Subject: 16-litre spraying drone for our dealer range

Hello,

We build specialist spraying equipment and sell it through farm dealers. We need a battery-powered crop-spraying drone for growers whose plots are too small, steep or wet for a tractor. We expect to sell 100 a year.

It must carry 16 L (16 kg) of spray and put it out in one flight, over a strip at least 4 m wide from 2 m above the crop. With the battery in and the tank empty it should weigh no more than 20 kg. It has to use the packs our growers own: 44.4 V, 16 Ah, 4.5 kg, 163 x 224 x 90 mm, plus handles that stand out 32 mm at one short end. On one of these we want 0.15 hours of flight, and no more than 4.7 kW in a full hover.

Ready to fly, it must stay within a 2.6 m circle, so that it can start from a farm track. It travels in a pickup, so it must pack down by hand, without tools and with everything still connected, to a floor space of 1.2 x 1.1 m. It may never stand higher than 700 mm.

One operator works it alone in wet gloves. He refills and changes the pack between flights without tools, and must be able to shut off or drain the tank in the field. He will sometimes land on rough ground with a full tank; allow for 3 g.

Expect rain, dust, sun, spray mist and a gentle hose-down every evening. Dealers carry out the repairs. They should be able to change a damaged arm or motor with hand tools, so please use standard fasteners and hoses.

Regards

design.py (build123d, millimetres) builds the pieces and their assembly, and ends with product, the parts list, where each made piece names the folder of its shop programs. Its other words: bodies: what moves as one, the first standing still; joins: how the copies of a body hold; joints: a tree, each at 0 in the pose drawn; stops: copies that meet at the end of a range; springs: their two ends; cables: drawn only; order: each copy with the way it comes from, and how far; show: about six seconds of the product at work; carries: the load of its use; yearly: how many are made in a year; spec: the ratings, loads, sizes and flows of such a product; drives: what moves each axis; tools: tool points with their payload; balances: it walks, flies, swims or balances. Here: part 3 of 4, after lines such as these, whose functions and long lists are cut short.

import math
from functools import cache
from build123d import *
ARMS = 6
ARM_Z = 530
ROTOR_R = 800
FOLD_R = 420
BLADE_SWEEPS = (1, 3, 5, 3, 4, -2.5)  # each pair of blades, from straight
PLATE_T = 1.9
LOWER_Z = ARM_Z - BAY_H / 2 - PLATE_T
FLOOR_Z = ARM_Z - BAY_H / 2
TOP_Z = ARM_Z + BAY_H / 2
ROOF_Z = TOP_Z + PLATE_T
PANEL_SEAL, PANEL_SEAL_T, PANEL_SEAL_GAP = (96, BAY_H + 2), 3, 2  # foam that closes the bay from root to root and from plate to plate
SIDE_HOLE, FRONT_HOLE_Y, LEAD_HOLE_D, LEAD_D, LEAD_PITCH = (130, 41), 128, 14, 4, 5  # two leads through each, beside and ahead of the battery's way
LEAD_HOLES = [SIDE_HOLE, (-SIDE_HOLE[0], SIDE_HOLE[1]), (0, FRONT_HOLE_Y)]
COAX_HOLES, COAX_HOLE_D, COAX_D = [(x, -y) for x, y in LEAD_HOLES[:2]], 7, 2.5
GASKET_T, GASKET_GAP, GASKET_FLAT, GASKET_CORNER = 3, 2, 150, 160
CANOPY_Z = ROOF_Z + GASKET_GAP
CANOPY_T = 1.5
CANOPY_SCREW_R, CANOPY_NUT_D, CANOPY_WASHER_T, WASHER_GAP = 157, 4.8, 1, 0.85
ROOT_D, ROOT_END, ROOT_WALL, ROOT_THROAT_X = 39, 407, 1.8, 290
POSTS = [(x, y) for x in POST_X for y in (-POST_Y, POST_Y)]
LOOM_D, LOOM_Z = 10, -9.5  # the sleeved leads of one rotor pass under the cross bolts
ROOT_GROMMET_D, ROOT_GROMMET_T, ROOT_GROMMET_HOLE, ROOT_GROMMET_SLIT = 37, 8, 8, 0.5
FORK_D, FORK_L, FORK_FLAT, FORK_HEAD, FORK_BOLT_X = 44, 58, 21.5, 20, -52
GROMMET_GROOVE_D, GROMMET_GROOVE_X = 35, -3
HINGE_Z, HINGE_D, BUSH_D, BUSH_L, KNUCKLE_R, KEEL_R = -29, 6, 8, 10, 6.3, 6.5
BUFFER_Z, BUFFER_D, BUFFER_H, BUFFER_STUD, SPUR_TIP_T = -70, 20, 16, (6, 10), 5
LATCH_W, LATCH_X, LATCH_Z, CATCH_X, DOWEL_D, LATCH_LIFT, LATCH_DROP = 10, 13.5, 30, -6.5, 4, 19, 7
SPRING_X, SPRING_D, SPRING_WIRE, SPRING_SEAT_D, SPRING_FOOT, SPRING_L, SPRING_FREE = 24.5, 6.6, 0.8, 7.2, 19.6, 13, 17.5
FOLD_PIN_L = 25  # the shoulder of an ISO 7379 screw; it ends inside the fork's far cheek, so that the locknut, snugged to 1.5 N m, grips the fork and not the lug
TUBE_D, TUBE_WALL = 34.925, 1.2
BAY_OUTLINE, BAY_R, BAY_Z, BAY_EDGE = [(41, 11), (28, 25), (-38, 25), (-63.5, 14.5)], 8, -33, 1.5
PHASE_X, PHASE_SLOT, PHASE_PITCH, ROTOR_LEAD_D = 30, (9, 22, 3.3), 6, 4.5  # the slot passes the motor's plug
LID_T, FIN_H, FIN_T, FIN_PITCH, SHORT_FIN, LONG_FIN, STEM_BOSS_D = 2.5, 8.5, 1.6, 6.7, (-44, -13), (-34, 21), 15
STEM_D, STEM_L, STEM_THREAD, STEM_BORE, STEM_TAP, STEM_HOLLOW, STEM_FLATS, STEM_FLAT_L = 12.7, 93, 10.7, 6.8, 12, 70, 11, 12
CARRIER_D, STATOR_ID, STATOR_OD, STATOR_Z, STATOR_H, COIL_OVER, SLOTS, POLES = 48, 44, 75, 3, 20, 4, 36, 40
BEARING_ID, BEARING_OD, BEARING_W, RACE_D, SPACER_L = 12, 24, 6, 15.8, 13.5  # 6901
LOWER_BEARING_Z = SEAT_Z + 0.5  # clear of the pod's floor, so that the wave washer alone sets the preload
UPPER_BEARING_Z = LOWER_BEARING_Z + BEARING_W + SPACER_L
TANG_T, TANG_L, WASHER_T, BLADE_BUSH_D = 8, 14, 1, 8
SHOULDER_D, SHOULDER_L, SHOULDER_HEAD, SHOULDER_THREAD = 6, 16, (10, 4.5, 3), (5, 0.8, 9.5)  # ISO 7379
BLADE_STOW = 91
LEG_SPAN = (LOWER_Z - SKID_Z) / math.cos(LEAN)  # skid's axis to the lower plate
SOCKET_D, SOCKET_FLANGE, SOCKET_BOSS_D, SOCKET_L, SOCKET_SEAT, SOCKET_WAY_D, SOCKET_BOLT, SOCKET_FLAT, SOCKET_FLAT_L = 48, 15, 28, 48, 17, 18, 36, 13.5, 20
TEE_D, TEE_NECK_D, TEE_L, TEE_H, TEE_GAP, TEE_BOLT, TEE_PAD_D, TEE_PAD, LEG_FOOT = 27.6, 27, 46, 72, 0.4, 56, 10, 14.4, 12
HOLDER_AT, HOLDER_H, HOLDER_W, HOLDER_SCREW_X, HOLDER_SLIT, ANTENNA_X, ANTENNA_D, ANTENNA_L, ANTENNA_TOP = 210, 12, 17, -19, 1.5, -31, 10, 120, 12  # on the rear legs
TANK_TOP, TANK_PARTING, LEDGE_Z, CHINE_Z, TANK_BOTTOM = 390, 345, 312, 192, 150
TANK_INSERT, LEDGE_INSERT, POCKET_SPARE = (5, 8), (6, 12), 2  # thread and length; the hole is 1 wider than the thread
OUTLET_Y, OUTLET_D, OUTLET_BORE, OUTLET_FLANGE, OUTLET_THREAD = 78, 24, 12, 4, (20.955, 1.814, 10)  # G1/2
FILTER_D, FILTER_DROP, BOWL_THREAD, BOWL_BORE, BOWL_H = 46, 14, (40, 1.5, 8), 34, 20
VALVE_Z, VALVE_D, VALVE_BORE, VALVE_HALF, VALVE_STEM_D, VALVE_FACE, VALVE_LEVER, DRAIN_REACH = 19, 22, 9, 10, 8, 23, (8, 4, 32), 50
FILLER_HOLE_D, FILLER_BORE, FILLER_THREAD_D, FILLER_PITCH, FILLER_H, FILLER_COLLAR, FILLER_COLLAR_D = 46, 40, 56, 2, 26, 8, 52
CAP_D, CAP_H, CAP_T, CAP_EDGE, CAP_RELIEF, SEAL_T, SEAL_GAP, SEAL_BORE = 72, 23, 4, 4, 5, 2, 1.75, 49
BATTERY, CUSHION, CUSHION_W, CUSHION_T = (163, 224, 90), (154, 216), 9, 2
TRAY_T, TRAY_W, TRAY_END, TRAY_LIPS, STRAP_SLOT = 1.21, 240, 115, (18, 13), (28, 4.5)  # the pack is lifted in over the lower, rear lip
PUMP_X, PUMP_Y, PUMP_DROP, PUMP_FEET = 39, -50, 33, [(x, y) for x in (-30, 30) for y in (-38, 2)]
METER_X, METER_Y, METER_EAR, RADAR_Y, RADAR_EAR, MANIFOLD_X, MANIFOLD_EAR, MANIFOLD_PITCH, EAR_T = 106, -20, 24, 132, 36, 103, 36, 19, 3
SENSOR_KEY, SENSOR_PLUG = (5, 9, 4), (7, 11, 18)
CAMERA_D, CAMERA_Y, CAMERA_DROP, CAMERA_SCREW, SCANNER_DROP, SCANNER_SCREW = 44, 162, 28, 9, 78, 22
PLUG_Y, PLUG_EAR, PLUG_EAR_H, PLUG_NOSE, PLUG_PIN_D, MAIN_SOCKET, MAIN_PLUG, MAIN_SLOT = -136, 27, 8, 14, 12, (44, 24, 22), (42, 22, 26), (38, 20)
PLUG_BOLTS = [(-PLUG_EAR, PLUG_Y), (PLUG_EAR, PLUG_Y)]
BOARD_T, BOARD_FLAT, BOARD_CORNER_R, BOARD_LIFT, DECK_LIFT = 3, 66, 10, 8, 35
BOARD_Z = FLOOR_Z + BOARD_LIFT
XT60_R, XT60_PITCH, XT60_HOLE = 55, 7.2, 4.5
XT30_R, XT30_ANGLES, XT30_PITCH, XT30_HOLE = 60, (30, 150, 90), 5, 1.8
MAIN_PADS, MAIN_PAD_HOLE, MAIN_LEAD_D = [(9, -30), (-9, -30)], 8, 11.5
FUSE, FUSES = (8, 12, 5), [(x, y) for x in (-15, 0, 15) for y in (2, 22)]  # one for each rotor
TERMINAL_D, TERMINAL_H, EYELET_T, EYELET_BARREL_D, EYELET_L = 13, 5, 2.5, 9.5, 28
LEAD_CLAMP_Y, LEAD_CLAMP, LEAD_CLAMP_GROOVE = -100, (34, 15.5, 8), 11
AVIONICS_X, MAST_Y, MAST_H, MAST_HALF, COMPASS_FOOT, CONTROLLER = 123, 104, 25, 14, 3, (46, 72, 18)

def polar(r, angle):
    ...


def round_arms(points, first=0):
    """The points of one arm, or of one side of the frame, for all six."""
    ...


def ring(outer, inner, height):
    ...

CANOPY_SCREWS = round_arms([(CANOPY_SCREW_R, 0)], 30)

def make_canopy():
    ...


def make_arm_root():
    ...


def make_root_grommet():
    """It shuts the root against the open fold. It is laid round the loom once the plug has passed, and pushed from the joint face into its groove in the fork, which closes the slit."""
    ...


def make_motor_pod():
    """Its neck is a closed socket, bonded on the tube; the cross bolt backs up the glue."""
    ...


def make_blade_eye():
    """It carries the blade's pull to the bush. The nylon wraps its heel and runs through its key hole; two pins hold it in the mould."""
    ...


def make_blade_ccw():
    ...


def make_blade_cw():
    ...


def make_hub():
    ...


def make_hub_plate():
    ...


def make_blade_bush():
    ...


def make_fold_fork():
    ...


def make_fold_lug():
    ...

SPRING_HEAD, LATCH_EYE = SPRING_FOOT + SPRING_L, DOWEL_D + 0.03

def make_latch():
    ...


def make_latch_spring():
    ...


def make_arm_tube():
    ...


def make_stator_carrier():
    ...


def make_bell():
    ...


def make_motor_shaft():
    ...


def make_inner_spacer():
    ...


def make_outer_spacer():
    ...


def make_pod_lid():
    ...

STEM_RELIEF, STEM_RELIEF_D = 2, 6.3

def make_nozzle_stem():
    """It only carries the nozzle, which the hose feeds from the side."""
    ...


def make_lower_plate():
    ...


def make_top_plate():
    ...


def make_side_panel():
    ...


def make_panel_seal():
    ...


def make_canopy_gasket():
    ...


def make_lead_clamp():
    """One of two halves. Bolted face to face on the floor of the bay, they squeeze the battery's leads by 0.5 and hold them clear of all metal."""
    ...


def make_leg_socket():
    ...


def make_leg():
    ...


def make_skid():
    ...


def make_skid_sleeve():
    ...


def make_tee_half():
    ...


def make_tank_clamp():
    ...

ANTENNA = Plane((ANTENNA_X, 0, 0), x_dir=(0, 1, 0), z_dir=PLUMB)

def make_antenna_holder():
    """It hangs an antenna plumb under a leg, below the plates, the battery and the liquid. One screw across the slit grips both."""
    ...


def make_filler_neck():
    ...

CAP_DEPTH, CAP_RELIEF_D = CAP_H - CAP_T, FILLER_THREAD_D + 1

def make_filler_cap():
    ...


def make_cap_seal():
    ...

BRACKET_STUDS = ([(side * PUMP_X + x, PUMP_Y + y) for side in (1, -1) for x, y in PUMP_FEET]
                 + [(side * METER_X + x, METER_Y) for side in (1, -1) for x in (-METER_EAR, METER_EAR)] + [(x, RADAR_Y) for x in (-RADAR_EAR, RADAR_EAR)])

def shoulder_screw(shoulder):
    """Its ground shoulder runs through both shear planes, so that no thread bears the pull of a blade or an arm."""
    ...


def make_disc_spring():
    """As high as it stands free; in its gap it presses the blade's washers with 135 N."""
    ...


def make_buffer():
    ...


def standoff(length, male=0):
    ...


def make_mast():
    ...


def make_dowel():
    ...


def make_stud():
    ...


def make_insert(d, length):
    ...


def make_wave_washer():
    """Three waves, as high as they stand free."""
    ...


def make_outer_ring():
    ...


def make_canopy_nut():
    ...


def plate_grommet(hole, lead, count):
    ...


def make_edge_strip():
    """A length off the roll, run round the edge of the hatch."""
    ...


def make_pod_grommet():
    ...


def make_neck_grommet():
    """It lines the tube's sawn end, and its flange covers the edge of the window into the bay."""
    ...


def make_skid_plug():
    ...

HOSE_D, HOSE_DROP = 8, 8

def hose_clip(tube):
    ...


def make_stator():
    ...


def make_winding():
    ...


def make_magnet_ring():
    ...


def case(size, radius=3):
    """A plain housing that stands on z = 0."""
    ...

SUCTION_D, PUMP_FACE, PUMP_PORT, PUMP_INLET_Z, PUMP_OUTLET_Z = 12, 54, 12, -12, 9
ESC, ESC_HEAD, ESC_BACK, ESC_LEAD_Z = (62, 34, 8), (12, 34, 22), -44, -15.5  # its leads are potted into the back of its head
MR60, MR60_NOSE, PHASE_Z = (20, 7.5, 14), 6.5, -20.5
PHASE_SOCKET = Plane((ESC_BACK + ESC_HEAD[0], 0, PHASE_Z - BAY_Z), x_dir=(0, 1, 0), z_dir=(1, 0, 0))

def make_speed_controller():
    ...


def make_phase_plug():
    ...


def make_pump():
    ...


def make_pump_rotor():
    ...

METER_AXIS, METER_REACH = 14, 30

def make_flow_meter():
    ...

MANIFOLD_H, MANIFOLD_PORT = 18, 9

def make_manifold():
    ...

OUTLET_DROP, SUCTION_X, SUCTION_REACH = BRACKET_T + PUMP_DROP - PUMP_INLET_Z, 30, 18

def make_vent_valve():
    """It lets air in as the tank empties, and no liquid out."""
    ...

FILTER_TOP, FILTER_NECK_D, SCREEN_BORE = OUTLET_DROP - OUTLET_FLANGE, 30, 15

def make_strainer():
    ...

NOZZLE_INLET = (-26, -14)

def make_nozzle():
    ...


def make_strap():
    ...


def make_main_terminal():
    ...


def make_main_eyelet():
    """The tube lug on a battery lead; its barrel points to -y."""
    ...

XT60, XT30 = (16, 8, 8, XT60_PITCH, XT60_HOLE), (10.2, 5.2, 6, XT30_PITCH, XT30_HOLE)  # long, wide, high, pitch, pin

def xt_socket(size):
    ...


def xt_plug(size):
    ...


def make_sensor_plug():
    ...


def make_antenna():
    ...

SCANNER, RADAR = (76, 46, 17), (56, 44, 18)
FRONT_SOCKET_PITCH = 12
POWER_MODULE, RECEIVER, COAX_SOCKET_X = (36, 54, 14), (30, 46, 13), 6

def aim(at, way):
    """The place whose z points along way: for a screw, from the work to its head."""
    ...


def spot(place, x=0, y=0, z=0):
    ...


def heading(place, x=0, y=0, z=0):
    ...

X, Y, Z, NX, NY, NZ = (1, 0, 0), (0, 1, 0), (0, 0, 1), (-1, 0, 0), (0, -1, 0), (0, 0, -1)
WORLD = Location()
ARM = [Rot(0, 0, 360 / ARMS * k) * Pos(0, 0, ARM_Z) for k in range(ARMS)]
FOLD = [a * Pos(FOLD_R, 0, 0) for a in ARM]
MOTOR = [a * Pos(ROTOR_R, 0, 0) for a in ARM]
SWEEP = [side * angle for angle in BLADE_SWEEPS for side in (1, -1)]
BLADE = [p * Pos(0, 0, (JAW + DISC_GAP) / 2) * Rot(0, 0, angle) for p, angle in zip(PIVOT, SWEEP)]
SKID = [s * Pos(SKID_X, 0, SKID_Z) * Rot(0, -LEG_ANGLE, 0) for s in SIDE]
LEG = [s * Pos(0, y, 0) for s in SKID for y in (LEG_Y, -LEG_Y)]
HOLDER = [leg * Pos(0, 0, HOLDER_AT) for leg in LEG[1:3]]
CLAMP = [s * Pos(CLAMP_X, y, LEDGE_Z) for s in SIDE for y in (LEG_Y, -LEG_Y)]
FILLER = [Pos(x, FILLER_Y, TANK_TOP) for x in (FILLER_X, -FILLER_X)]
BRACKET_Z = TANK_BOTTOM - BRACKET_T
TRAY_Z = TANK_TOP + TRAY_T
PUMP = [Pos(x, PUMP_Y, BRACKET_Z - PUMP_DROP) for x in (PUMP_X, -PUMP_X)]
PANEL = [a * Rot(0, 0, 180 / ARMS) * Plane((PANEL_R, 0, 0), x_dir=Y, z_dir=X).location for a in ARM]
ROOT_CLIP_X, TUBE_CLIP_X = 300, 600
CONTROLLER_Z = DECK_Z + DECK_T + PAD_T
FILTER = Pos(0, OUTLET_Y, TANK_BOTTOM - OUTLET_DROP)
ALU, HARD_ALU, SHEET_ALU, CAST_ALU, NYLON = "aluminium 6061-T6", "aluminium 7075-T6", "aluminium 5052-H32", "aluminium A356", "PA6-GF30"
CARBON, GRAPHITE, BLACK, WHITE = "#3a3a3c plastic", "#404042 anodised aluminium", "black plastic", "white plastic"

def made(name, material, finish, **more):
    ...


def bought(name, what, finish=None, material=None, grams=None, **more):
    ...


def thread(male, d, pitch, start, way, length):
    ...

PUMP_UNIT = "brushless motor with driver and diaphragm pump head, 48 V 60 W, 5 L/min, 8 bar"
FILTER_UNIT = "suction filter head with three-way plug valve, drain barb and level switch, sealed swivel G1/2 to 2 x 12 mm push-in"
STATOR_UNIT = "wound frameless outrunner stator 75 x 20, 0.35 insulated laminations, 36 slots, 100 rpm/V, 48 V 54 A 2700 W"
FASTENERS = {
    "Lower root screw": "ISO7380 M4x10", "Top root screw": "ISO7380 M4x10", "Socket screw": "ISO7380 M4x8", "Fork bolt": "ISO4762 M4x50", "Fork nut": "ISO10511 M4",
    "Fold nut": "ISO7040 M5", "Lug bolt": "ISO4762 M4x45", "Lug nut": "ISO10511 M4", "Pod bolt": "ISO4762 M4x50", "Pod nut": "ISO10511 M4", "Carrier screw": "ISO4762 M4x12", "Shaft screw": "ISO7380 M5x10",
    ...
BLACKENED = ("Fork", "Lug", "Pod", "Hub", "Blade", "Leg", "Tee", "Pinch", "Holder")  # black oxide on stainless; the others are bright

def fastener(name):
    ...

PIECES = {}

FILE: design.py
for entry in [
    made("Lower plate", ALU, GRAPHITE), made("Top plate", ALU, GRAPHITE), made("Side panel", ALU, GRAPHITE), made("Panel seal", "foam", "black rubber"),
    made("Canopy", "ASA", WHITE), made("Canopy gasket", "foam", "black rubber"),
    made("Arm root", CAST_ALU, "#3a3a3c paint"), made("Root grommet", "foam", "black rubber"),
    made("Fold fork", ALU, GRAPHITE, threads=[thread(False, BUFFER_STUD[0], 1, (-KEEL_R, 0, BUFFER_Z), NX, SPUR_TIP_T + 2)]), made("Fold lug", ALU, GRAPHITE),
    made("Latch", HARD_ALU, "#5c5c5e anodised aluminium"), made("Latch spring", "stainless steel 304", "stainless steel"),
    made("Arm tube", ALU, GRAPHITE), made("Motor pod", CAST_ALU, "#404042 paint"),
    made("Pod lid", ALU, GRAPHITE, threads=[thread(False, 8, 1.25, (0, 0, 0), NZ, LID_T + FIN_H)]),
    made("Nozzle stem", ALU, GRAPHITE, threads=[thread(True, 8, 1.25, (0, 0, STEM_RELIEF), Z, STEM_THREAD - STEM_RELIEF), thread(False, 8, 1.25, (0, 0, -STEM_L), Z, STEM_TAP)]),
    made("Stator carrier", ALU, "aluminium"), made("Bell", ALU, GRAPHITE), made("Motor shaft", "stainless steel 420", "stainless steel"),
    made("Inner spacer", "stainless steel 303", "stainless steel"), made("Outer spacer", ALU, "aluminium"),
    made("Hub", HARD_ALU, GRAPHITE), made("Hub plate", HARD_ALU, GRAPHITE), made("Blade bush", "stainless steel 303", "stainless steel"),
    made("Blade CW", NYLON, CARBON), made("Blade CCW", NYLON, CARBON), made("Blade eye", HARD_ALU, GRAPHITE),
    made("Leg socket", ALU, GRAPHITE), made("Leg", ALU, GRAPHITE), made("Skid", ALU, GRAPHITE), made("Tee half", NYLON, CARBON),
    made("Skid sleeve", "foam", "black rubber"), made("Tank clamp", ALU, GRAPHITE),
    made("Tank", "HDPE", WHITE), made("Cap seal", "rubber EPDM", "black rubber"),
    made("Filler neck", "HDPE", WHITE, threads=[thread(True, FILLER_THREAD_D, FILLER_PITCH, (0, 0, FILLER_COLLAR), Z, FILLER_H - FILLER_COLLAR)]),
    made("Filler cap", "PP", WHITE, threads=[thread(False, FILLER_THREAD_D, FILLER_PITCH, (0, 0, 0), Z, CAP_DEPTH - CAP_RELIEF)]),
    made("Battery tray", SHEET_ALU, GRAPHITE), made("Pump bracket", SHEET_ALU, GRAPHITE), made("Nose bracket", SHEET_ALU, GRAPHITE),
    made("Power board", "FR4", "black plastic"), made("Controller deck", SHEET_ALU, GRAPHITE), made("Damping pad", "foam", "black rubber"),
    made("Battery cushion", "rubber EPDM", "black rubber"), made("Lead clamp", "acetal (POM)", BLACK), made("Antenna holder", "ASA", CARBON),
    *(bought(name, what, "blackened steel" if name.startswith(BLACKENED) else "stainless steel", "stainless steel 304") for name, what in FASTENERS.items()),
    bought("Catch pin", "ISO2338 4x20", "stainless steel", "stainless steel 304"), bought("Latch pin", "ISO2338 4x20", "stainless steel", "stainless steel 304"),
    bought("Fold pin", "hexagon socket shoulder screw ISO 7379, 6 x 25, M5", "stainless steel", "stainless steel 304", 9.3, threads=[thread(True, *SHOULDER_THREAD[:2], (0, 0, -FOLD_PIN_L), NZ, SHOULDER_THREAD[2])]),
    bought("Tank insert", "INSERT M5x8"), bought("Ledge insert", "INSERT M6x12"),
    bought("Blade bolt", "hexagon socket shoulder screw ISO 7379, 6 x 16, M5", "blackened steel", "stainless steel 304", 7.4, threads=[thread(True, *SHOULDER_THREAD[:2], (0, 0, -SHOULDER_L), NZ, SHOULDER_THREAD[2])]),
    bought("Disc spring", "disc spring DIN 2093 C16, 16 x 8.2 x 0.4, 0.9 high", "stainless steel", "stainless spring steel 301", 0.5, flexible=True),
    bought("Buffer", "screw-on buffer 20 x 16 with stud M6 x 10, polyurethane 90 Shore A", "black rubber", "TPU", 10, threads=[thread(True, BUFFER_STUD[0], 1, (0, 0, 0), NZ, BUFFER_STUD[1])]),
    bought("Blade washer", "nylon washer 8.4 x 22 x 1", BLACK, "PA6", 0.4),
    bought("Wave washer", "bearing preload wave washer 20 x 23.5 x 0.4, 1.4 high, 30 N at 1.0", "steel", "spring steel", 0.4, flexible=True),
    bought("Bracket stud", "STUD M4x12", "stainless steel", "stainless steel 304"), bought("Tray stud", "STUD M4x12", "stainless steel", "stainless steel 304"),
    bought("Bearing inner ring", "BEARING 6901"), bought("Bearing outer ring", "BEARING 6901"),
    bought("Shaft washer", "large washer DIN 9021 M5", "stainless steel", "stainless steel 304", 1.5),
    bought("Hinge bush", "plain bearing bush 6 x 8 x 10", "bronze", "sintered bronze", 1.6),
    bought("Canopy nut", "flanged press-in bush M3 x 4, knurled", "stainless steel", "stainless steel 304", 0.5, threads=[thread(False, 3, 0.5, (0, 0, GASKET_GAP), NZ, GASKET_GAP + PLATE_T + 1)]),
    bought("Board standoff", "hex standoff M3 x 8", "brass", "brass C360", 1.3, threads=[thread(False, 3, 0.5, (0, 0, 0), Z, BOARD_LIFT)]),
    bought("Deck standoff", "hex standoff M3 x 35, male and female", "aluminium", ALU, 2.5, threads=[thread(False, 3, 0.5, (0, 0, DECK_LIFT), NZ, 8), thread(True, 3, 0.5, (0, 0, 0), NZ, 6)]),
    bought("Mast", "hex standoff M3 x 25", "aluminium", ALU, 1.5, threads=[thread(False, 3, 0.5, (0, 0, MAST_H), NZ, 8), thread(False, 3, 0.5, (0, 0, 0), Z, 8)]),
    bought("Grommet", "split sealing grommet 14 x 2, for two 4 mm leads", "black rubber", "rubber EPDM", 0.8),
    bought("Coax grommet", "split sealing grommet 7 x 2, for a 2.5 mm lead", "black rubber", "rubber EPDM", 0.3),
    bought("Edge strip", "U edge strip 5 x 4 for 2 mm sheet, 553 long", "black rubber", "rubber EPDM", 8),
    bought("Pod grommet", "split sealing grommet 9 x 22 x 4.5, for three 4.5 mm leads", "black rubber", "rubber EPDM", 1.3),
    bought("Neck grommet", "flanged tube-end bushing for 35 mm tube, bore 29.5", BLACK, "PA6", 1.9), bought("Vent valve", "duckbill valve, 8.4 mm flange", "black rubber", "rubber FKM", 0.3),
    bought("Canopy washer", "sealing washer 3.2 x 7 x 1", "white rubber", "rubber EPDM", 0.1), bought("Skid plug", "tube end plug 22", BLACK, "ABS", 2),
    bought("Root hose clip", "adhesive hose clip 8, for 39 mm tube", BLACK, "PA6", 1.5), bought("Tube hose clip", "adhesive hose clip 8, for 35 mm tube", BLACK, "PA6", 1.5),
    bought("Stator", STATOR_UNIT, "steel", "electrical steel M270-35A", 245), bought("Winding", STATOR_UNIT, "copper", "copper", 130),
    bought("Magnet ring", "frameless outrunner rotor 83 x 27, seat 80.4 H7, 40 neodymium magnets", "blackened steel", "mild steel S235", 136),
    bought("Speed controller", "potted field-oriented speed controller, 12S 80 A, with MR60 motor socket", BLACK, "PA6", 65),
    bought("Phase plug", "MR60 three-pole cable plug, 60 A", "yellow plastic", "PA6", 5),
    bought("Nozzle", "110 degree flat-fan nozzle with turnable tip, anti-drip valve and swivel 8 mm push-in", BLACK, "acetal (POM)", 24, threads=[thread(True, 8, 1.25, (0, 0, 0), Z, 9)]),
    bought("Pump", PUMP_UNIT, BLACK, "PA6", 270), bought("Pump rotor", PUMP_UNIT, "steel", "mild steel S235", 70),
    bought("Flow meter", "turbine flow meter, 5 V, 0.2 to 6 L/min", BLACK, "acetal (POM)", 35), bought("Manifold", "push-in manifold, 8 mm, one to three", BLACK, "PBT-GF30", 28),
    bought("Tank outlet", "spin-weld tank outlet G1/2", WHITE, "HDPE", 7, threads=[thread(True, *OUTLET_THREAD[:2], (0, 0, -OUTLET_FLANGE), NZ, OUTLET_THREAD[2])]),
    bought("Valve plug", FILTER_UNIT, BLACK, "PP", 8),
    bought("Suction tee", FILTER_UNIT, BLACK, "PP", 58,
           threads=[thread(False, *OUTLET_THREAD[:2], (0, 0, FILTER_TOP), NZ, OUTLET_THREAD[2] + 1), thread(False, *BOWL_THREAD[:2], (0, 0, -FILTER_DROP), Z, BOWL_THREAD[2] + 0.5)]),
    bought("Filter bowl", "screw-off filter bowl with 50 mesh screen and FKM O-ring", BLACK, "PP", 16, threads=[thread(True, *BOWL_THREAD[:2], (0, 0, 0), Z, BOWL_THREAD[2])]),
    bought("Strainer", "filler strainer basket 40 x 55", WHITE, "PP", 6),
    bought("Battery", "lithium polymer battery 12S 44.4 V 16 Ah 25C, with protection board and thermistor", "dark grey plastic", "ABS", 4500),
    bought("Strap", "hook-and-loop battery strap 25 x 600", "black fabric", "fabric", 14, flexible=True),
    bought("Main socket", "sealed anti-spark panel connector QS12, 250 A, 400 A peak", BLACK, "PA6", 48, threads=[thread(False, 4, 0.7, (x, 0, 0), Z, PLUG_EAR_H) for x, y in PLUG_BOLTS]),
    bought("Main plug", "anti-spark cable connector QS12, 250 A, 400 A peak", BLACK, "PA6", 44),
    bought("Main terminal", "solder-in power terminal M6, 250 A", "tin", "brass C360", 6, threads=[thread(False, 6, 1, (0, 0, TERMINAL_H), NZ, TERMINAL_H + BOARD_T + 1.5)]),
    bought("Main eyelet", "tinned tube lug 25 mm2, M6", "tin", "copper", 10), bought("Sensor plug", "sealed right-angle cable plug, 4 poles", BLACK, "PA6", 2),
    bought("Antenna", "2.4 GHz sleeve dipole 10 x 120, with RG316 lead and MMCX plug", BLACK, "ABS", 12),
    bought("Rotor fuse", "surface-mounted board fuse, 60 A, 75 V DC", WHITE, "FR4", 1.5),
    bought("Arm socket", "XT60 board socket, 60 A", "yellow plastic", "PA6", 3.5), bought("Arm plug", "XT60 cable plug, 60 A", "yellow plastic", "PA6", 4),
    bought("Small socket", "XT30 board socket, 15 A", "yellow plastic", "PA6", 1), bought("Small plug", "XT30 cable plug, 15 A", "yellow plastic", "PA6", 1),
    bought("Flight controller", "agricultural flight controller with gyros and barometer, 5 V 5 W", "aluminium", ALU, 90),
    bought("Power module", "power module, 48 V to 5 V 3 A and 12 V 2 A", BLACK, "ABS", 40), bought("Receiver", "2.4 GHz control and video receiver with two MMCX antenna sockets, 12 V 3 W", BLACK, "ABS", 25),
    bought("Compass", "satellite receiver with compass, 5 V 0.5 W", BLACK, "ABS", 35),
    bought("Camera", "ball camera, 12 V 2 W", "dark grey plastic", "ABS", 45, threads=[thread(False, 3, 0.5, (x, 0, 0), Y, 8) for x in (-CAMERA_SCREW, CAMERA_SCREW)]),
    bought("Obstacle radar", "24 GHz obstacle radar, 12 V 2 W", BLACK, "ABS", 80, threads=[thread(False, 3, 0.5, (x, 0, 0), Z, 8) for x in (-SCANNER_SCREW, SCANNER_SCREW)]),
    bought("Terrain radar", "24 GHz terrain radar, 12 V 2 W", BLACK, "ABS", 60),
]:
    PIECES.update(entry)


def copies(name, k=0, each=1):
    """The names of the k-th set of this many copies."""
    return [f"{name}-{k * each + i + 1}" for i in range(each)]


def blade(i):
    return f"Blade {'CCW' if i // 2 % 2 else 'CW'}-{i // 4 * 2 + i % 2 + 1}"


# ================================================================ Bodies, joints and joins

BODIES, JOINTS, STOPS, SPRINGS, DRIVES, JOINS = {"frame": []}, [], [], [], [], []


def join(how, first, *others):
    JOINS.extend([other, first, how] for other in others)


for k in range(ARMS):
    n, fold, motor = k + 1, FOLD[k], MOTOR[k]
    singles = ("Fold lug", "Hinge bush", "Latch pin", "Latch spring", "Lug bolt", "Lug nut", "Arm tube", "Tube hose clip", "Pod bolt", "Pod nut", "Motor pod", "Pod grommet", "Neck grommet", "Pod lid",
               "Speed controller", "Phase plug", "Nozzle stem", "Nozzle", "Stator carrier", "Stator", "Winding", "Outer spacer", "Wave washer")
    BODIES[f"arm {n}"] = [f"{name}-{n}" for name in singles] + copies("Bearing outer ring", k, 2) + copies("Carrier screw", k, 4) + copies("Lid screw", k, 4)
    BODIES[f"latch {n}"] = [f"Latch-{n}"]
    BODIES[f"rotor {n}"] = ([f"{name}-{n}" for name in ("Bell", "Magnet ring", "Motor shaft", "Inner spacer", "Shaft washer", "Shaft screw", "Hub", "Hub plate")]
                            + [c for name, each in (("Bearing inner ring", 2), ("Hub screw", 4), ("Blade bolt", 2), ("Blade nut", 2), ("Blade bush", 2), ("Disc spring", 2), ("Blade washer", 4)) for c in copies(name, k, each)])
    JOINTS += [
        {"name": f"fold {n}", "type": "hinge", "on": "frame", "moves": f"arm {n}", "at": spot(fold, z=HINGE_Z), "axis": heading(fold, y=1), "range": [0, 90],
         "after": {f"latch {n}": LATCH_LIFT}, "holds_by": [f"Latch-{n}", f"Catch pin-{n}"]},
        {"name": f"latch {n}", "type": "hinge", "on": f"arm {n}", "moves": f"latch {n}", "at": spot(fold, LATCH_X, 0, LATCH_Z), "axis": heading(fold, y=1), "range": [-LATCH_DROP, LATCH_LIFT],
         "after": {f"fold {n}": 90}},
        {"name": f"rotor {n}", "type": "hinge", "on": f"arm {n}", "moves": f"rotor {n}", "at": spot(motor), "axis": list(Z)}]
    STOPS += [{"joint": f"fold {n}", "at": angle, "between": [f"Fold lug-{n}", f"{stop}-{n}"]} for angle, stop in ((0, "Fold fork"), (90, "Buffer"))]
    STOPS += [{"joint": f"latch {n}", "at": angle, "between": [f"Latch-{n}", f"Fold lug-{n}"]} for angle in (-LATCH_DROP, LATCH_LIFT)]
    SPRINGS.append({"copy": f"Latch spring-{n}", "from": [f"arm {n}", spot(fold, SPRING_X, 0, SPRING_FOOT)], "to": [f"latch {n}", spot(fold, SPRING_X, 0, SPRING_HEAD)]})
    # Direct drive: 0.095 N m an ampere, 30 A for good and 54 A at peak; 4,000 rpm
    DRIVES.append({"joint": f"rotor {n}", "by": [f"Stator-{n}", f"Magnet ring-{n}"], "rated": 2.8, "peak": 5.1, "speed": 24000, "brake": False})
    for i, side in ((2 * k, "a"), (2 * k + 1, "b")):
        BODIES[f"blade {n}{side}"] = [blade(i), f"Blade eye-{i + 1}"]
        join("overmould", f"Blade eye-{i + 1}", blade(i))
        ends = [-BLADE_STOW - SWEEP[i], BLADE_STOW - SWEEP[i]]
        # The disc spring sets the washers' friction, and in flight the blades swing out by themselves. The foam holder for transport is left out
        JOINTS.append({"name": f"blade {n}{side}", "type": "hinge", "on": f"rotor {n}", "moves": f"blade {n}{side}", "at": spot(BLADE[i]), "axis": list(Z),
                       "range": ends, "holds_by": [f"Blade washer-{2 * i + 1}", blade(i)]})
        STOPS += [{"joint": f"blade {n}{side}", "at": angle, "between": [blade(i), f"Hub-{n}"]} for angle in ends]
    join("glue", f"Arm root-{n}", f"Fold fork-{n}", f"Root hose clip-{n}")
    join("press", f"Fold fork-{n}", f"Root grommet-{n}")
    join("glue", f"Side panel-{n}", f"Panel seal-{n}")  # self-adhesive
    join("glue", f"Arm tube-{n}", f"Fold lug-{n}", f"Motor pod-{n}", f"Tube hose clip-{n}")
    join("glue", f"Pod lid-{n}", f"Speed controller-{n}")  # heat-conducting adhesive
    join("press", f"Speed controller-{n}", f"Phase plug-{n}")  # plugged, on sprung contacts
    # Retaining compound. The stator is set with its tails midway between two screws; the rings cure under the wave washer's load
    join("glue", f"Stator carrier-{n}", f"Stator-{n}", *copies("Bearing outer ring", k, 2))
    join("press", f"Bell-{n}", f"Magnet ring-{n}")  # with retaining compound
    join("snap", f"Motor pod-{n}", f"Pod grommet-{n}")
    join("press", f"Fold fork-{n}", f"Catch pin-{n}")
    join("press", f"Fold lug-{n}", f"Latch pin-{n}", f"Hinge bush-{n}")
    join("press", f"Motor shaft-{n}", f"Bell-{n}", *copies("Bearing inner ring", k, 2))
    join("solder", "Power board-1", f"Arm socket-{n}", f"Rotor fuse-{n}")
    join("press", f"Arm socket-{n}", f"Arm plug-{n}")  # plugged, on sprung contacts
for k in range(4):
    join("clamp", f"Leg-{k + 1}", f"Tank clamp-{k + 1}", *copies("Tee half", k, 2))
    join("press", f"Skid-{k // 2 + 1}", f"Skid sleeve-{k + 1}")
    join("glue", f"Skid-{k // 2 + 1}", f"Skid plug-{k + 1}")
for n in (1, 2, 3):
    join("solder", "Power board-1", f"Small socket-{n}")
    join("press", f"Small socket-{n}", f"Small plug-{n}")  # plugged, on sprung contacts
    join("snap", "Lower plate-1", f"Grommet-{n}")
for n in (1, 2):
    join("clamp", f"Leg-{n + 1}", f"Antenna holder-{n}")
    join("clamp", f"Antenna-{n}", f"Antenna holder-{n}")
    join("snap", "Lower plate-1", f"Coax grommet-{n}")
    join("solder", "Power board-1", f"Main terminal-{n}")
    join("press", ("Camera-1", "Obstacle radar-1")[n - 1], f"Sensor plug-{n}")  # plugged, on sprung contacts
join("snap", "Top plate-1", "Edge strip-1")
for n, (filler, pump) in enumerate(zip(FILLER, PUMP), 1):
    BODIES[f"cap {n}"], BODIES[f"pump {n}"] = [f"Filler cap-{n}", f"Cap seal-{n}", f"Vent valve-{n}"], [f"Pump rotor-{n}"]
    JOINTS += [{"name": f"cap {n}", "type": "screw", "on": "frame", "moves": f"cap {n}", "at": spot(filler), "axis": list(Z), "pitch": FILLER_PITCH, "range": [0, 3240], "comes_out": True},
               {"name": f"pump {n}", "type": "hinge", "on": "frame", "moves": f"pump {n}", "at": spot(pump), "axis": list(Y)}]
    DRIVES.append({"joint": f"pump {n}", "by": [f"Pump-{n}", f"Pump rotor-{n}"], "rated": 0.15, "peak": 0.3, "speed": 18000, "brake": False})
    join("weld", "Tank-1", f"Filler neck-{n}")  # spin weld
    join("press", f"Filler cap-{n}", f"Vent valve-{n}")  # its soft flange is squeezed 5%
    join("rests", f"Filler neck-{n}", f"Strainer-{n}")
    join("tie", "Battery-1", f"Strap-{n}")  # drawn tight and closed by hook and loop
    join("tie", "Battery tray-1", f"Strap-{n}")
join("weld", "Tank-1", "Tank outlet-1")  # spin weld
BODIES["bowl"], BODIES["valve"] = ["Filter bowl-1"], ["Valve plug-1"]
VALVE_SHUT, VALVE_DRAIN = -90, 90
JOINTS.append({"name": "valve", "type": "hinge", "on": "frame", "moves": "valve", "at": spot(FILTER, z=VALVE_Z), "axis": list(Y), "range": [VALVE_SHUT, VALVE_DRAIN], "holds_by": ["Suction tee-1", "Valve plug-1"]})
STOPS += [{"joint": "valve", "at": angle, "between": ["Valve plug-1", "Suction tee-1"]} for angle in (VALVE_SHUT, VALVE_DRAIN)]
JOINTS.append({"name": "bowl", "type": "screw", "on": "frame", "moves": "bowl", "at": spot(FILTER), "axis": list(NZ), "pitch": BOWL_THREAD[1], "range": [0, 2520], "comes_out": True,
               "after": {"valve": VALVE_SHUT}})
join("press", "Tank-1", *copies("Tank insert", 0, 8), *copies("Ledge insert", 0, 4))  # knurled, and melted into blind pockets
join("press", "Pump bracket-1", *copies("Bracket stud", 0, len(BRACKET_STUDS)))  # self-clinching
join("press", "Battery tray-1", *copies("Tray stud", 0, 4))  # self-clinching
join("press", "Top plate-1", *copies("Canopy nut", 0, ARMS))
join("press", "Main socket-1", "Main plug-1")  # plugged, on sprung contacts
join("glue", "Top plate-1", "Canopy gasket-1", "Power module-1", "Receiver-1")  # adhesive tape
join("glue", "Battery tray-1", "Battery cushion-1")
join("glue", "Damping pad-1", "Controller deck-1", "Flight controller-1")

# ================================================================ Order of assembly


def put(names, way=None, travel=0, place=WORLD, **more):
    step = {"put": names if isinstance(names, list) else [names], **more}
    return {**step, "from": heading(place, *way), "travel": travel} if way else step


def group(name, *steps):
    return {"group": name, "steps": list(steps)}


def cross_bolt(name, n, place, length):
    return [put(f"{name} bolt-{n}", Y, length + 2, place), put(f"{name} nut-{n}", NY, 10, place)]


ORDER = []
for k, arm in enumerate(ARM):
    n = k + 1
    lower, upper = ([f"Bearing {side} ring-{2 * k + i}" for side in ("outer", "inner")] for i in (1, 2))
    ORDER += [
        group(f"root {n}", put(f"Arm root-{n}"), put(f"Fold fork-{n}", X, 50, arm), *cross_bolt("Fork", n, arm, 50),
              put(f"Catch pin-{n}", Y, 25, arm), put(f"Buffer-{n}", X, 12, arm), put(f"Root hose clip-{n}", NZ, 10)),
        group(f"bell {n}", put(f"Bell-{n}"), put(f"Motor shaft-{n}", Z, 42), put(f"Magnet ring-{n}", NZ, 35)),
        group(f"motor {n}", put(f"Stator carrier-{n}"), put(upper, NZ, 30), put(f"Outer spacer-{n}", NZ, 25), put(f"Inner spacer-{n}", NZ, 25), put(f"Wave washer-{n}", NZ, 12), put(lower, NZ, 10),
              put([f"Stator-{n}", f"Winding-{n}"], Z, 30), put(f"@bell {n}", Z, 40), put(f"Shaft washer-{n}", NZ, 5), put(f"Shaft screw-{n}", NZ, 14)),
        group(f"lid {n}", put(f"Pod lid-{n}"), put(f"Speed controller-{n}", Z, 10), put(f"Phase plug-{n}", X, 10, arm)),
        group(f"panel {n}", put(f"Side panel-{n}"), put(f"Panel seal-{n}", NZ, 5, PANEL[k])),
        group(f"arm {n}", put(f"Motor pod-{n}"), put(f"Neck grommet-{n}", NX, 50, arm), put(f"Arm tube-{n}", NX, 50, arm), *cross_bolt("Pod", n, arm, 50), put(f"Fold lug-{n}", NX, 50, arm), *cross_bolt("Lug", n, arm, 45),
              put(f"Hinge bush-{n}", Y, 20, arm), put(f"Tube hose clip-{n}", NZ, 10),
              put(f"@motor {n}", Z, 40), put(copies("Carrier screw", k, 4), NZ, 40), put(f"Pod grommet-{n}", NZ, 35),
              put(f"@lid {n}", NZ, 30), put(copies("Lid screw", k, 4), NZ, 12), put(f"Nozzle stem-{n}", NZ, 12), put(f"Nozzle-{n}", NZ, 12)),
        *(group(blade(i), put(f"Blade eye-{i + 1}"), put(blade(i), X, 35, BLADE[i])) for i in (2 * k, 2 * k + 1)),  # moulded over
        group(f"propeller {n}", put(f"Hub-{n}"), put(copies("Blade bush", k, 2), Z, 12), put(copies("Disc spring", k, 2), Z, 12), put(copies("Blade washer", k, 4)[::2], Z, 12),
              put([f"@{blade(i)}" for i in (2 * k, 2 * k + 1)], Z, 25),
              put(copies("Blade washer", k, 4)[1::2], Z, 5), put(f"Hub plate-{n}", Z, 10), put(copies("Blade bolt", k, 2), Z, 28), put(copies("Blade nut", k, 2), NZ, 12))]
ORDER += [
    group("board", put("Power board-1"), put(copies("Rotor fuse", 0, ARMS) + copies("Arm socket", 0, ARMS) + copies("Small socket", 0, 3) + copies("Main terminal", 0, 2), Z, 10)),
    group("nose", put("Nose bracket-1"), put(["Camera-1", "Obstacle radar-1"], Y, 10), put(copies("Sensor screw", 0, 4), NY, 10), put(copies("Sensor plug", 0, 2), NY, 10)),
    *(group(f"antenna {n}", put(f"Antenna holder-{n}"), put(f"Antenna-{n}", NZ, 25), *cross_bolt("Holder", n, holder, 25)) for n, holder in enumerate(HOLDER, 1)),
    group("roof", put("Top plate-1"), put("Edge strip-1", in_place="wound"), put(copies("Canopy nut", 0, ARMS), NZ, 8), put(copies("Mast", 0, 2), Z, 5), put(copies("Mast screw", 0, 2), NZ, 10)),
    group("tray", put("Battery tray-1"), put(copies("Tray stud", 0, 4), NZ, 14), put(copies("Manifold", 0, 2), Z, 14), put(copies("Manifold nut", 0, 4), Z, 10), put("Battery cushion-1", Z, 20)),
    group("bracket", put("Pump bracket-1"), put(copies("Bracket stud", 0, len(BRACKET_STUDS)), Z, 14)),
    group("tank", put("Tank-1"), put(copies("Filler neck", 0, 2), Z, 6), put("Tank outlet-1", NZ, 25), put(copies("Ledge insert", 0, 4) + copies("Tank insert", 0, 4), NZ, 14), put(copies("Tank insert", 1, 4), Z, 10),
          put("@tray", Z, 10), put(copies("Tray screw", 0, 4), Z, 10), put("@bracket", NZ, 25), put(copies("Bracket screw", 0, 4), NZ, 12), put(["Suction tee-1", "Valve plug-1"], NZ, 15), put("Filter bowl-1", NZ, 15),
          *(put([f"Pump-{n}", f"Pump rotor-{n}"], NZ, 15) for n in (1, 2)), put(copies("Flow meter", 0, 2) + ["Terrain radar-1"], NZ, 15),
          put(copies("Bracket nut", 0, len(BRACKET_STUDS)), NZ, 10), put(copies("Tank clamp", 0, 4), NZ, 10), put(copies("Tank screw", 0, 4), NZ, 22)),
    *(group(f"skid {k + 1}", put(f"Skid-{k + 1}"), *(put(f"Skid {name}-{2 * k + i}", way, travel, SKID[k]) for name, travel in (("sleeve", 160), ("plug", 18)) for i, way in ((1, Y), (2, NY)))) for k in range(2)),
    put("Lower plate-1"), put(copies("Grommet", 0, 3) + copies("Coax grommet", 0, 2), Z, 8),
    put([f"@root {k + 1}" for k in range(ARMS)], Z, 20), put(copies("Lower root screw", 0, 4 * ARMS), NZ, 14),
    put(copies("Leg socket", 0, 4), NZ, 10), put(copies("Socket screw", 0, 16), Z, 12),
    put("@nose", NZ, 10), put(copies("Nose bolt", 0, 2), NZ, 14), put(copies("Nose nut", 0, 2), Z, 10),
    put("Main socket-1", Z, 50), put(copies("Plug bolt", 0, 2), NZ, 10),
    put(copies("Board standoff", 0, 4), Z, 5), put(copies("Board screw", 0, 4), NZ, 8), put("@board", Z, 50), put(copies("Deck standoff", 0, 4), Z, 8),
    put("Lead clamp-1", Z, 50), put(copies("Main eyelet", 0, 2), Z, 10), put(copies("Terminal screw", 0, 2), Z, 12),
    put("Lead clamp-2", Z, 35), put("Clamp bolt-1", NZ, 42), put("Clamp nut-1", Z, 10),
    *(put(f"@panel {k + 1}", path=[[0, 0, PLATE_T], heading(panel, z=40)]) for k, panel in enumerate(PANEL)),
    put("@roof", Z, 10), put(copies("Top root screw", 0, 4 * ARMS), Z, 14),
    put("@tank", NZ, 60)]
for k, leg in enumerate(LEG):
    ORDER += [put(f"Leg-{k + 1}", NZ, 230, leg), *cross_bolt("Leg", k + 1, leg * Rot(0, 0, 180 * (k % 2)), 35), put(f"Pinch screw-{k + 1}", Y, 18, CLAMP[k])]
ORDER += [put(f"@antenna {n}", NZ, HOLDER_AT, holder) for n, holder in enumerate(HOLDER, 1)]
for k, leg in enumerate(LEG):
    ORDER += [put(f"Tee half-{2 * k + 1}", X, 20, leg)]
ORDER += [put(f"@skid {k + 1}", NX, 30, skid) for k, skid in enumerate(SKID)]
for k, leg in enumerate(LEG):
    ORDER += [put(f"Tee half-{2 * k + 2}", NX, 20, leg), put(copies("Tee bolt", k, 2), X, 37, leg), put(copies("Tee nut", k, 2), NX, 10, leg)]
for k, arm in enumerate(ARM):
    n = k + 1
    # The loom's plug is fed through the bare root; the grommet then goes in round the loom, and the arm follows
    ORDER += [put(f"Root grommet-{n}", X, 15, arm), put(f"@arm {n}", X, 20, arm), put(f"Fold pin-{n}", Y, 37, arm), put(f"Fold nut-{n}", NY, 10, arm), put(f"Latch spring-{n}", Z, 15), put(f"Latch-{n}", Z, 15),
              put(f"Latch pin-{n}", Y, 25, arm), put(f"@propeller {n}", Z, 10), put(copies("Hub screw", k, 4), Z, 38)]
ORDER += [
    put(copies("Arm plug", 0, ARMS) + copies("Small plug", 0, 3), Z, 40), put("Controller deck-1", Z, 10), put(copies("Deck screw", 0, 4), Z, 8), put("Damping pad-1", Z, 10),
    put("Flight controller-1", Z, 10), put(["Power module-1", "Receiver-1"], Z, 10), put("Compass-1", Z, 8), put(copies("Compass screw", 0, 2), Z, 22),
    put("Canopy gasket-1", Z, 10), put("Canopy-1", Z, 60),
    put(copies("Canopy washer", 0, ARMS), Z, 5), put(copies("Canopy screw", 0, ARMS), Z, 10), put(copies("Strainer", 0, 2), Z, 60),
    *(group(f"cap {n}", put(f"Filler cap-{n}"), put([f"Cap seal-{n}", f"Vent valve-{n}"], NZ, 24)) for n in (1, 2)), put(["@cap 1", "@cap 2"], Z, 22),
    put("Battery-1", path=[[0, 0, TRAY_LIPS[1]], [0, -300, 0]]), put(copies("Strap", 0, 2), in_place="threaded"), put("Main plug-1", NZ, 20)]


# Supply and signals
#   44.4 V, 12S 16 Ah battery, good for 400 A; 106 A in hover, 183 A with all drives at their rating, 327 A at their peak: 4 AWG leads, anti-spark plug for 250 A
#     and 400 A peak, power board laid out for 330 A. The pack guards this rail itself, and pulling the plug cuts every drive.
#     In the bay the leads lie in a clamp and end in tube lugs on the board's terminals. The hatch is lined, and no lead hangs in the battery's way.
#   44.4 V to each rotor, 18 A in hover and 54 A at peak: 60 A fuse on the power board, XT60, two 12 AWG silicone leads, 80 A speed controller, keyed MR60, three 12 AWG phase tails.
#     Supply and signal leads share a braided sleeve from root to pod. Every way passes their plugs, and the root grommet is slit and comes out at the open fold,
#     so a controller is changed with its loom on.
#   44.4 V to each pump, 1.4 A: 5 A fuse, XT30, two-core lead. The pump's own driver takes its speed signal from the flight controller.
#   44.4 V to the power module, 0.5 A: 5 A fuse, XT30. It gives 5 V 3 A (flight controller, compass, flow meters, level switch) and 12 V 2 A (receiver, camera, radars).
#   Flight controller: a signal lead to each speed controller, receiver, compass, camera and radar, and a loom down each side of the tank. Camera and obstacle radar plug in through the nose bracket.
#   Receiver: an RG316 lead through the hatch and a grommet in the floor to a dipole under each rear leg, so that one of the two sees the pilot.
#   No brakes, encoders or fans. The disarm command stops the rotors; a lost link lands the machine.
# Liquid: filler strainer, tank, shut-off and drain valve, suction filter, two pumps, two flow meters, two manifolds, six nozzles.

CABLES = []
RED, DARK, GREY, CLEAR = "red rubber", "black rubber", "grey rubber", "clear"


def cable(d, finish, *runs):
    """A cable through runs of (body, place, points). A point is x, y, z, with its direction where that isn't simply from the point before to the next."""
    points = [(body, spot(place, *p[:3]), heading(place, *p[3]) if p[3:] else None) for body, place, run in runs for p in run]
    through = []
    for i, (body, at, way) in enumerate(points):
        before, after = (Vector(points[min(max(j, 0), len(points) - 1)][1]) - Vector(at) for j in (i - 1, i + 1))
        way = Vector(way) if way else (after.normalized() if after.length else after) - (before.normalized() if before.length else before)
        through.append([body, at, [round(v, 4) for v in way.normalized()]])
    CABLES.append({"d": d, "finish": finish, "through": through})


def on_frame(*points, place=WORLD):
    return "frame", place, points


LOOM_X, LOOM_RISE, LOOM_END = 100, 9, -64  # where the sleeve begins in the root, and where it ends in the pod's neck
SLACK_X, SLACK_R, SLACK_PITCH, SLACK_QUARTERS, SLACK_EASE = 486, 11, 98, 8, 20  # a loose coil in the tube pays out 39 mm; folding takes 31


def loom(k):
    """From the mouth of the root through its grommet, over the hinge and through the coil to the pod's neck."""
    coil = []
    for i in range(1, SLACK_QUARTERS):
        up, across = polar(SLACK_R, 180 + 90 * i)
        coil.append((SLACK_X + SLACK_PITCH * i / 4, across, up, (SLACK_PITCH / math.tau, up, -across)))
    before, after = ([(x, 0, LOOM_Z, X) for x in xs] for xs in ((FOLD_R + 25, SLACK_X - SLACK_EASE), (SLACK_X + SLACK_PITCH * SLACK_QUARTERS / 4 + SLACK_EASE, ROTOR_R + LOOM_END)))
    return [on_frame((LOOM_X, 0, LOOM_RISE, X), (FOLD_R - FORK_L, 0, LOOM_Z, X), (ROOT_END, 0, LOOM_Z, X), place=ARM[k]), (f"arm {k + 1}", ARM[k], before + coil + after)]


PLUG_TOP = BOARD_Z + BOARD_T + 3 * XT60[2] - ARM_Z
SMALL_TOP = BOARD_Z + BOARD_T + 3 * XT30[2]
SOCKET_Z = CONTROLLER_Z + CONTROLLER[2] / 2
NOZZLE_Z = BAY_Z - LID_T - FIN_H - STEM_L + NOZZLE_INLET[1]
MANIFOLD_TOP = TRAY_Z + MANIFOLD_H + MANIFOLD_PORT
PUMP_Z, PORT_Y = BRACKET_Z - PUMP_DROP, PUMP_Y + PUMP_FACE + PUMP_PORT
for k, arm in enumerate(ARM):
    right, along, beside = (1 if k in (0, 1, 5) else -1), (0, 1, 1, 0, -1, -1)[k], (9, -9, 9)[k % 3]
    cable(LOOM_D, DARK, *loom(k))
    for side, finish in ((-1, RED), (1, DARK)):
        y, close = side * XT60_PITCH / 2, side * ROTOR_LEAD_D / 2
        cable(ROTOR_LEAD_D, finish, on_frame((XT60_R, y, PLUG_TOP, Z), (XT60_R + 15, y, PLUG_TOP + 15, X), (LOOM_X - 15, y, LOOM_RISE + 7.7, (1, 0, -1.7)), (LOOM_X, close, LOOM_RISE - 1, X), place=arm))
        cable(ROTOR_LEAD_D, finish, (f"arm {k + 1}", MOTOR[k], [(LOOM_END, close, LOOM_Z - 1, X), (ESC_BACK, y, ESC_LEAD_Z, X)]))
    cable(2.5, GREY, on_frame((right * (CONTROLLER[0] / 2 - 2), 5.5 + 22 * along - 11 * (along < 0), SOCKET_Z, (right, 0, 0))),
          on_frame((62, beside, 31), (84, beside, 17.5), (LOOM_X, 0, LOOM_RISE + 3, X), place=arm))
    cable(2.5, GREY, (f"arm {k + 1}", MOTOR[k], [(LOOM_END, 0, LOOM_Z + 3, X), (ESC_BACK, 0, ESC_LEAD_Z + 2, (1, 0, -0.3))]))
    # With their plug the winding's tails reach 45 mm below the rim of the bay, and are plugged in the open before the lid goes on
    for i, finish in zip((-1, 0, 1), (RED, "yellow rubber", "blue rubber")):
        y, bend = i * PHASE_PITCH, 3 * ROTOR_LEAD_D
        cable(ROTOR_LEAD_D, finish, (f"arm {k + 1}", MOTOR[k], [(PHASE_X, y, STATOR_Z - COIL_OVER, NZ), (PHASE_X, y, PHASE_Z + bend, NZ), (PHASE_X - bend, y, PHASE_Z, NX),
                                                                (PHASE_SOCKET.origin.X + MR60[2], y, PHASE_Z, NX)]))
    riser = [(right * MANIFOLD_X, along * MANIFOLD_PITCH, MANIFOLD_TOP, Z)]
    riser += [(right * 100, along * 46, 452, (0, along, 0.3)), (right * 94, along * 110, 466)] if along else [(right * 122, 0, 468)]
    cable(HOSE_D, CLEAR, on_frame(*riser), on_frame((195, 0, -38), (ROOT_CLIP_X - 8, 0, -ROOT_D / 2 - HOSE_DROP, X), (ROOT_CLIP_X + 8, 0, -ROOT_D / 2 - HOSE_DROP, X), (FOLD_R - 60, 0, -64, (1, 0, -1)), place=arm),
          (f"arm {k + 1}", arm, [(FOLD_R + 75, 0, -64, (1, 0, 0.75)), (TUBE_CLIP_X - 8, 0, -TUBE_D / 2 - HOSE_DROP, X), (TUBE_CLIP_X + 8, 0, -TUBE_D / 2 - HOSE_DROP, X), (690, 0, -88, (1, 0, -1.6)), (ROTOR_R + NOZZLE_INLET[0], 0, NOZZLE_Z, X)]))
for s in (1, -1):
    out, back = (s, 0, 0), (-s, 0, 0)
    cable(SUCTION_D, CLEAR, on_frame((s * SUCTION_X, OUTLET_Y - SUCTION_REACH, PUMP_Z + PUMP_INLET_Z, NY), (s * PUMP_X, PORT_Y, PUMP_Z + PUMP_INLET_Z, NY)))
    cable(HOSE_D, CLEAR, on_frame((s * PUMP_X, PORT_Y, PUMP_Z + PUMP_OUTLET_Z, Y), (s * 73, 47, 129, (s, 0, 0.1)), (s * METER_X, METER_Y + METER_REACH, BRACKET_Z - METER_AXIS, NY)))
    cable(HOSE_D, CLEAR, on_frame((s * METER_X, METER_Y - METER_REACH, BRACKET_Z - METER_AXIS, NY), (s * 118, -84, 170, (s * 0.3, 0, 1)), (s * 138, -40, 250), (s * 156, 0, 325, Z), (s * 156, 0, 369, Z),
                                 (s * (MANIFOLD_X + 9 + MANIFOLD_PORT), 0, TRAY_Z + MANIFOLD_H / 2 + 0.5, back)))
    # Pump lead and signal loom: out through the grommet, well beside the battery and down the tank
    hole_x, hole_y = SIDE_HOLE
    for d, finish, shift, start, end in (
            (LEAD_D, DARK, -LEAD_PITCH / 2, [(s * polar(XT30_R, 30)[0], polar(XT30_R, 30)[1], SMALL_TOP, Z), (s * 66, 34, SMALL_TOP + 14, (s, 0.3, 0))], [(s * 114, 14, 190), (s * 88, 14, 156), (s * 75, 12, 137), (s * (PUMP_X + 25), -12, PUMP_Z + 8, (-s, -1, -0.2))]),
            (LEAD_D, GREY, LEAD_PITCH / 2, [(s * (CONTROLLER[0] / 2 - 2), 16.5, SOCKET_Z, out), (s * 47, 31, 561), (s * 74, 43, 545)], [(s * 130, 22, 190), (s * 128, 14, 146), (s * (METER_X + 11), METER_Y + 11, BRACKET_Z - 22, (-s * 0.5, -1, -0.2))])):
        y = hole_y + shift
        cable(d, finish, on_frame(*start, (s * (hole_x - 22), y, FLOOR_Z + 28, (s, 0, -0.3)), (s * hole_x, y, FLOOR_Z + 2, NZ), (s * hole_x, y, LOWER_Z - 2, NZ), (s * 146, y - 12, 400),
                                  (s * 153, y - 14, 345, NZ), (s * 150, y - 16, 300), *end))
# Antenna leads
for s, holder, across in zip((1, -1), HOLDER, ([(104, -36, 563), (74, -22, 562), (62, -30, 551)], [(108, -46, 563), (40, -62, 568), (-30, -60, 568), (-58, -45, 559)])):
    x, y = s * SIDE_HOLE[0], -SIDE_HOLE[1]
    cable(COAX_D, DARK, on_frame((AVIONICS_X - s * COAX_SOCKET_X, 3 - RECEIVER[1] / 2, ROOF_Z + RECEIVER[2] / 2, NY), *across, (s * 84, y, 543, (s, 0, -0.3)), (x, y, FLOOR_Z + 2, NZ), (x, y, LOWER_Z - 2, NZ),
                                 (s * 146, y, 400), (s * 155, y - 2, 345, NZ), (s * 174, y - 8, 262)), on_frame((0, 0, -ANTENNA_TOP, Z), place=holder * ANTENNA.location))

for (x, y), finish in zip(MAIN_PADS, (RED, DARK)):
    level, barrel, under = FLOOR_Z + LEAD_CLAMP[1], BOARD_Z + BOARD_T + TERMINAL_H + EYELET_BARREL_D / 2, LOWER_Z - MAIN_PLUG[2]
    cable(MAIN_LEAD_D, finish, on_frame((x, PLUG_Y + MAIN_SOCKET[1] / 2, level, Y), (x, LEAD_CLAMP_Y + LEAD_CLAMP[2] / 2, level, Y), (x, y - EYELET_L, barrel, Y)))
    # The bow of the battery's leads lets the plug be drawn
    cable(MAIN_LEAD_D, finish, on_frame((x, PLUG_Y, under, NZ), (x, PLUG_Y - 3, under - 14, (0, -0.44, -1)), (x, -BATTERY[1] / 2, under - 63, (0, 1, -0.15))))
LEFT, RIGHT = -CONTROLLER[0] / 2 + 2, CONTROLLER[0] / 2 - 2
cable(4, DARK, on_frame((0, XT30_R, SMALL_TOP, Z), (-14, 58, 572), (-66, 34, 582), (POWER_MODULE[0] / 2 - AVIONICS_X, 14, ROOF_Z + 8, NX)))
cable(3, GREY, on_frame((POWER_MODULE[0] / 2 - AVIONICS_X, -14, ROOF_Z + 8, X), (LEFT, -16.5, SOCKET_Z, X)))
cable(3, GREY, on_frame((AVIONICS_X - RECEIVER[0] / 2, -14, ROOF_Z + 7, NX), (RIGHT, -16.5, SOCKET_Z, NX)))
cable(3, GREY, on_frame((0, MAST_Y - 25, ROOF_Z + MAST_H + 5, NY), (0, CONTROLLER[1] / 2 - 2, SOCKET_Z, NY)))
for s, drop, rise in ((1, CAMERA_DROP, []), (-1, SCANNER_DROP, [(-7, FRONT_HOLE_Y, LOWER_Z - CAMERA_DROP, Z)])):
    x, y = s * LEAD_PITCH / 2, FRONT_HOLE_Y
    cable(LEAD_D, GREY, on_frame((0, y, LOWER_Z - drop + SENSOR_PLUG[1] / 2, Z), *rise, (x, y, LOWER_Z - 2, Z), (x, y, FLOOR_Z + 2, Z), (s * 6, y - 26, 534, (0, -1, 0.3)), (s * 9, 72, 549),
                                 (s * FRONT_SOCKET_PITCH, CONTROLLER[1] / 2 - 2, SOCKET_Z, NY)))
# Branches of the looms: the pumps' speed signals, terrain radar and level switch
for s in (1, -1):
    cable(3, GREY, on_frame((s * (METER_X - 16), METER_Y, BRACKET_Z - 20, (-s, 0, 0)), (s * (PUMP_X + 22), METER_Y - 22, PUMP_Z + 6, (-s, 0, 0))))
cable(3, GREY, on_frame((RADAR[0] / 2, RADAR_Y - 12, BRACKET_Z - 10, X), (80, 88, 136), (112, 44, 134), (METER_X + 13, METER_Y + 9, BRACKET_Z - 22, NY)))
cable(3, GREY, on_frame((-FILTER_NECK_D / 2, OUTLET_Y, TANK_BOTTOM - 9, NX), (-60, 72, 140), (-112, 44, 134), (-METER_X - 13, METER_Y + 9, BRACKET_Z - 22, NY)))

ALL = range(1, ARMS + 1)


def folds(fold, latch):
    return {f"{name} {n}": angle for n in ALL for name, angle in (("fold", fold), ("latch", latch))}


SHOW = [
    {"move": {**{f"blade {n}{side}": way * (88 - BLADE_SWEEPS[n - 1]) for n in ALL for side, way in (("a", 1), ("b", -1))}, **folds(0, LATCH_LIFT)}, "seconds": 0.7},
    {"move": folds(90, -LATCH_DROP), "seconds": 1.1},
    {"move": folds(12, -LATCH_DROP), "seconds": 0.9},
    {"move": folds(3.5, LATCH_LIFT - 1), "seconds": 0.2},
    {"move": folds(0, LATCH_LIFT - 1), "seconds": 0.1},
    {"move": {**{f"blade {n}{side}": 0 for n in ALL for side in "ab"}, **folds(0, 0)}, "seconds": 0.6},
    {"move": {**{f"rotor {n}": 1440 * (-1) ** n for n in ALL}, "pump 1": 1440, "pump 2": 1440}, "seconds": 3, "steady": True}]

if __name__ == "__main__":
    root, root_grommet, fork, lug, pin, latch, spring = make_arm_root(), make_root_grommet(), make_fold_fork(), make_fold_lug(), shoulder_screw(FOLD_PIN_L), make_latch(), make_latch_spring()
    tube, pod, lid, stem, nozzle, esc = make_arm_tube(), make_motor_pod(), make_pod_lid(), make_nozzle_stem(), make_nozzle(), make_speed_controller()
    carrier, stator, winding, magnets, bell, shaft = make_stator_carrier(), make_stator(), make_winding(), make_magnet_ring(), make_bell(), make_motor_shaft()
    inner_ring, outer_ring, inner_spacer, outer_spacer = ring(RACE_D, BEARING_ID, BEARING_W), make_outer_ring(), make_inner_spacer(), make_outer_spacer()
    hub, hub_plate, blade_bush, blade_washer, blade_cw, blade_ccw = make_hub(), make_hub_plate(), make_blade_bush(), ring(22, 8.4, WASHER_T), make_blade_cw(), make_blade_ccw()
    dowel, hinge_bush, shaft_washer, root_clip, tube_clip = make_dowel(), ring(BUSH_D, HINGE_D, BUSH_L), ring(15, 5.3, 1.2), hose_clip(ROOT_D), hose_clip(TUBE_D)
    socket, leg, skid, sleeve, skid_plug, tee, clamp = make_leg_socket(), make_leg(), make_skid(), make_skid_sleeve(), make_skid_plug(), make_tee_half(), make_tank_clamp()
    neck, cap, seal, strainer, insert, stud, strap = make_filler_neck(), make_filler_cap(), make_cap_seal(), make_strainer(), make_insert(*TANK_INSERT), make_stud(), make_strap()
    pump, pump_rotor, meter, manifold, panel, canopy_nut = make_pump(), make_pump_rotor(), make_flow_meter(), make_manifold(), make_side_panel(), make_canopy_nut()
    grommet, coax_grommet, lead_clamp, terminal, eyelet = plate_grommet(LEAD_HOLE_D, LEAD_D, 2), plate_grommet(COAX_HOLE_D, COAX_D, 1), make_lead_clamp(), make_main_terminal(), make_main_eyelet()
    blade_bolt, disc_spring, buffer, holder, antenna, sensor_plug = shoulder_screw(SHOULDER_L), make_disc_spring(), make_buffer(), make_antenna_holder(), make_antenna(), make_sensor_plug()
    pod_grommet, neck_grommet, canopy_washer, vent_valve = make_pod_grommet(), make_neck_grommet(), ring(7, 3.2, CANOPY_WASHER_T), make_vent_valve()
    blade_eye, panel_seal, wave_washer, phase_plug, ledge_insert = make_blade_eye(), make_panel_seal(), make_wave_washer(), make_phase_plug(), make_insert(*LEDGE_INSERT)
    arm_socket, arm_plug, small_socket, small_plug = xt_socket(XT60), xt_plug(XT60), xt_socket(XT30), xt_plug(XT30)
    board_standoff, deck_standoff, mast, fuse = standoff(BOARD_LIFT), standoff(DECK_LIFT, 6), make_mast(), case(FUSE, 1)
    f = {name: fastener(name) for name in FASTENERS}
    leg_top = [p * Pos(0, 0, LEG_SPAN - SOCKET_BOLT) * Rot(0, 0, 180 * (k % 2)) for k, p in enumerate(LEG)]
    tee_bolts = [p * Pos(0, 0, z) for p in LEG for z in (0, TEE_BOLT)]
    bearings = [m * Pos(0, 0, z) for m in MOTOR for z in (LOWER_BEARING_Z, UPPER_BEARING_Z)]
    skid_ends = [s * aim((0, 0, 0), way) for s in SKID for way in (Y, NY)]

    assembly = Compound(children=[
        Pos(0, 0, LOWER_Z) * make_lower_plate(),  # Lower plate-1
        Pos(0, 0, TOP_Z) * make_top_plate(),  # Top plate-1
        *[p * panel for p in PANEL],  # Side panel
        *[p * Pos(0, 0, -PANEL_SEAL_T) * panel_seal for p in PANEL],  # Panel seal
        Pos(0, 0, ROOF_Z) * make_canopy_gasket(),  # Canopy gasket-1
        Pos(0, 0, CANOPY_Z) * make_canopy(),  # Canopy-1
        *[Pos(x, y, ROOF_Z) * canopy_nut for x, y in CANOPY_SCREWS],  # Canopy nut
        *[Pos(x, y, CANOPY_Z + CANOPY_T) * canopy_washer for x, y in CANOPY_SCREWS],  # Canopy washer
        *[Pos(x, y, CANOPY_Z + CANOPY_T + WASHER_GAP) * f["Canopy screw"] for x, y in CANOPY_SCREWS],  # Canopy screw
        *[Pos(x, y, LOWER_Z) * Rot(0, 0, 0 if x else 90) * grommet for x, y in LEAD_HOLES],  # Grommet
        *[Pos(x, y, LOWER_Z) * coax_grommet for x, y in COAX_HOLES],  # Coax grommet
        Pos(0, 0, TOP_Z) * make_edge_strip(),  # Edge strip-1

        *[a * root for a in ARM],  # Arm root
        *[p * Plane.YZ.offset(GROMMET_GROOVE_X - ROOT_GROMMET_T).location * root_grommet for p in FOLD],  # Root grommet
        *[aim((x, y, LOWER_Z), NZ) * f["Lower root screw"] for x, y in round_arms(POSTS)],  # Lower root screw
        *[Pos(x, y, ROOF_Z) * f["Top root screw"] for x, y in round_arms(POSTS)],  # Top root screw
        *[a * Pos(ROOT_CLIP_X, 0, 0) * root_clip for a in ARM],  # Root hose clip
        *[p * fork for p in FOLD],  # Fold fork
        *[p * aim((FORK_BOLT_X, FORK_FLAT, 0), Y) * f["Fork bolt"] for p in FOLD],  # Fork bolt
        *[p * aim((FORK_BOLT_X, -FORK_FLAT, 0), NY) * f["Fork nut"] for p in FOLD],  # Fork nut
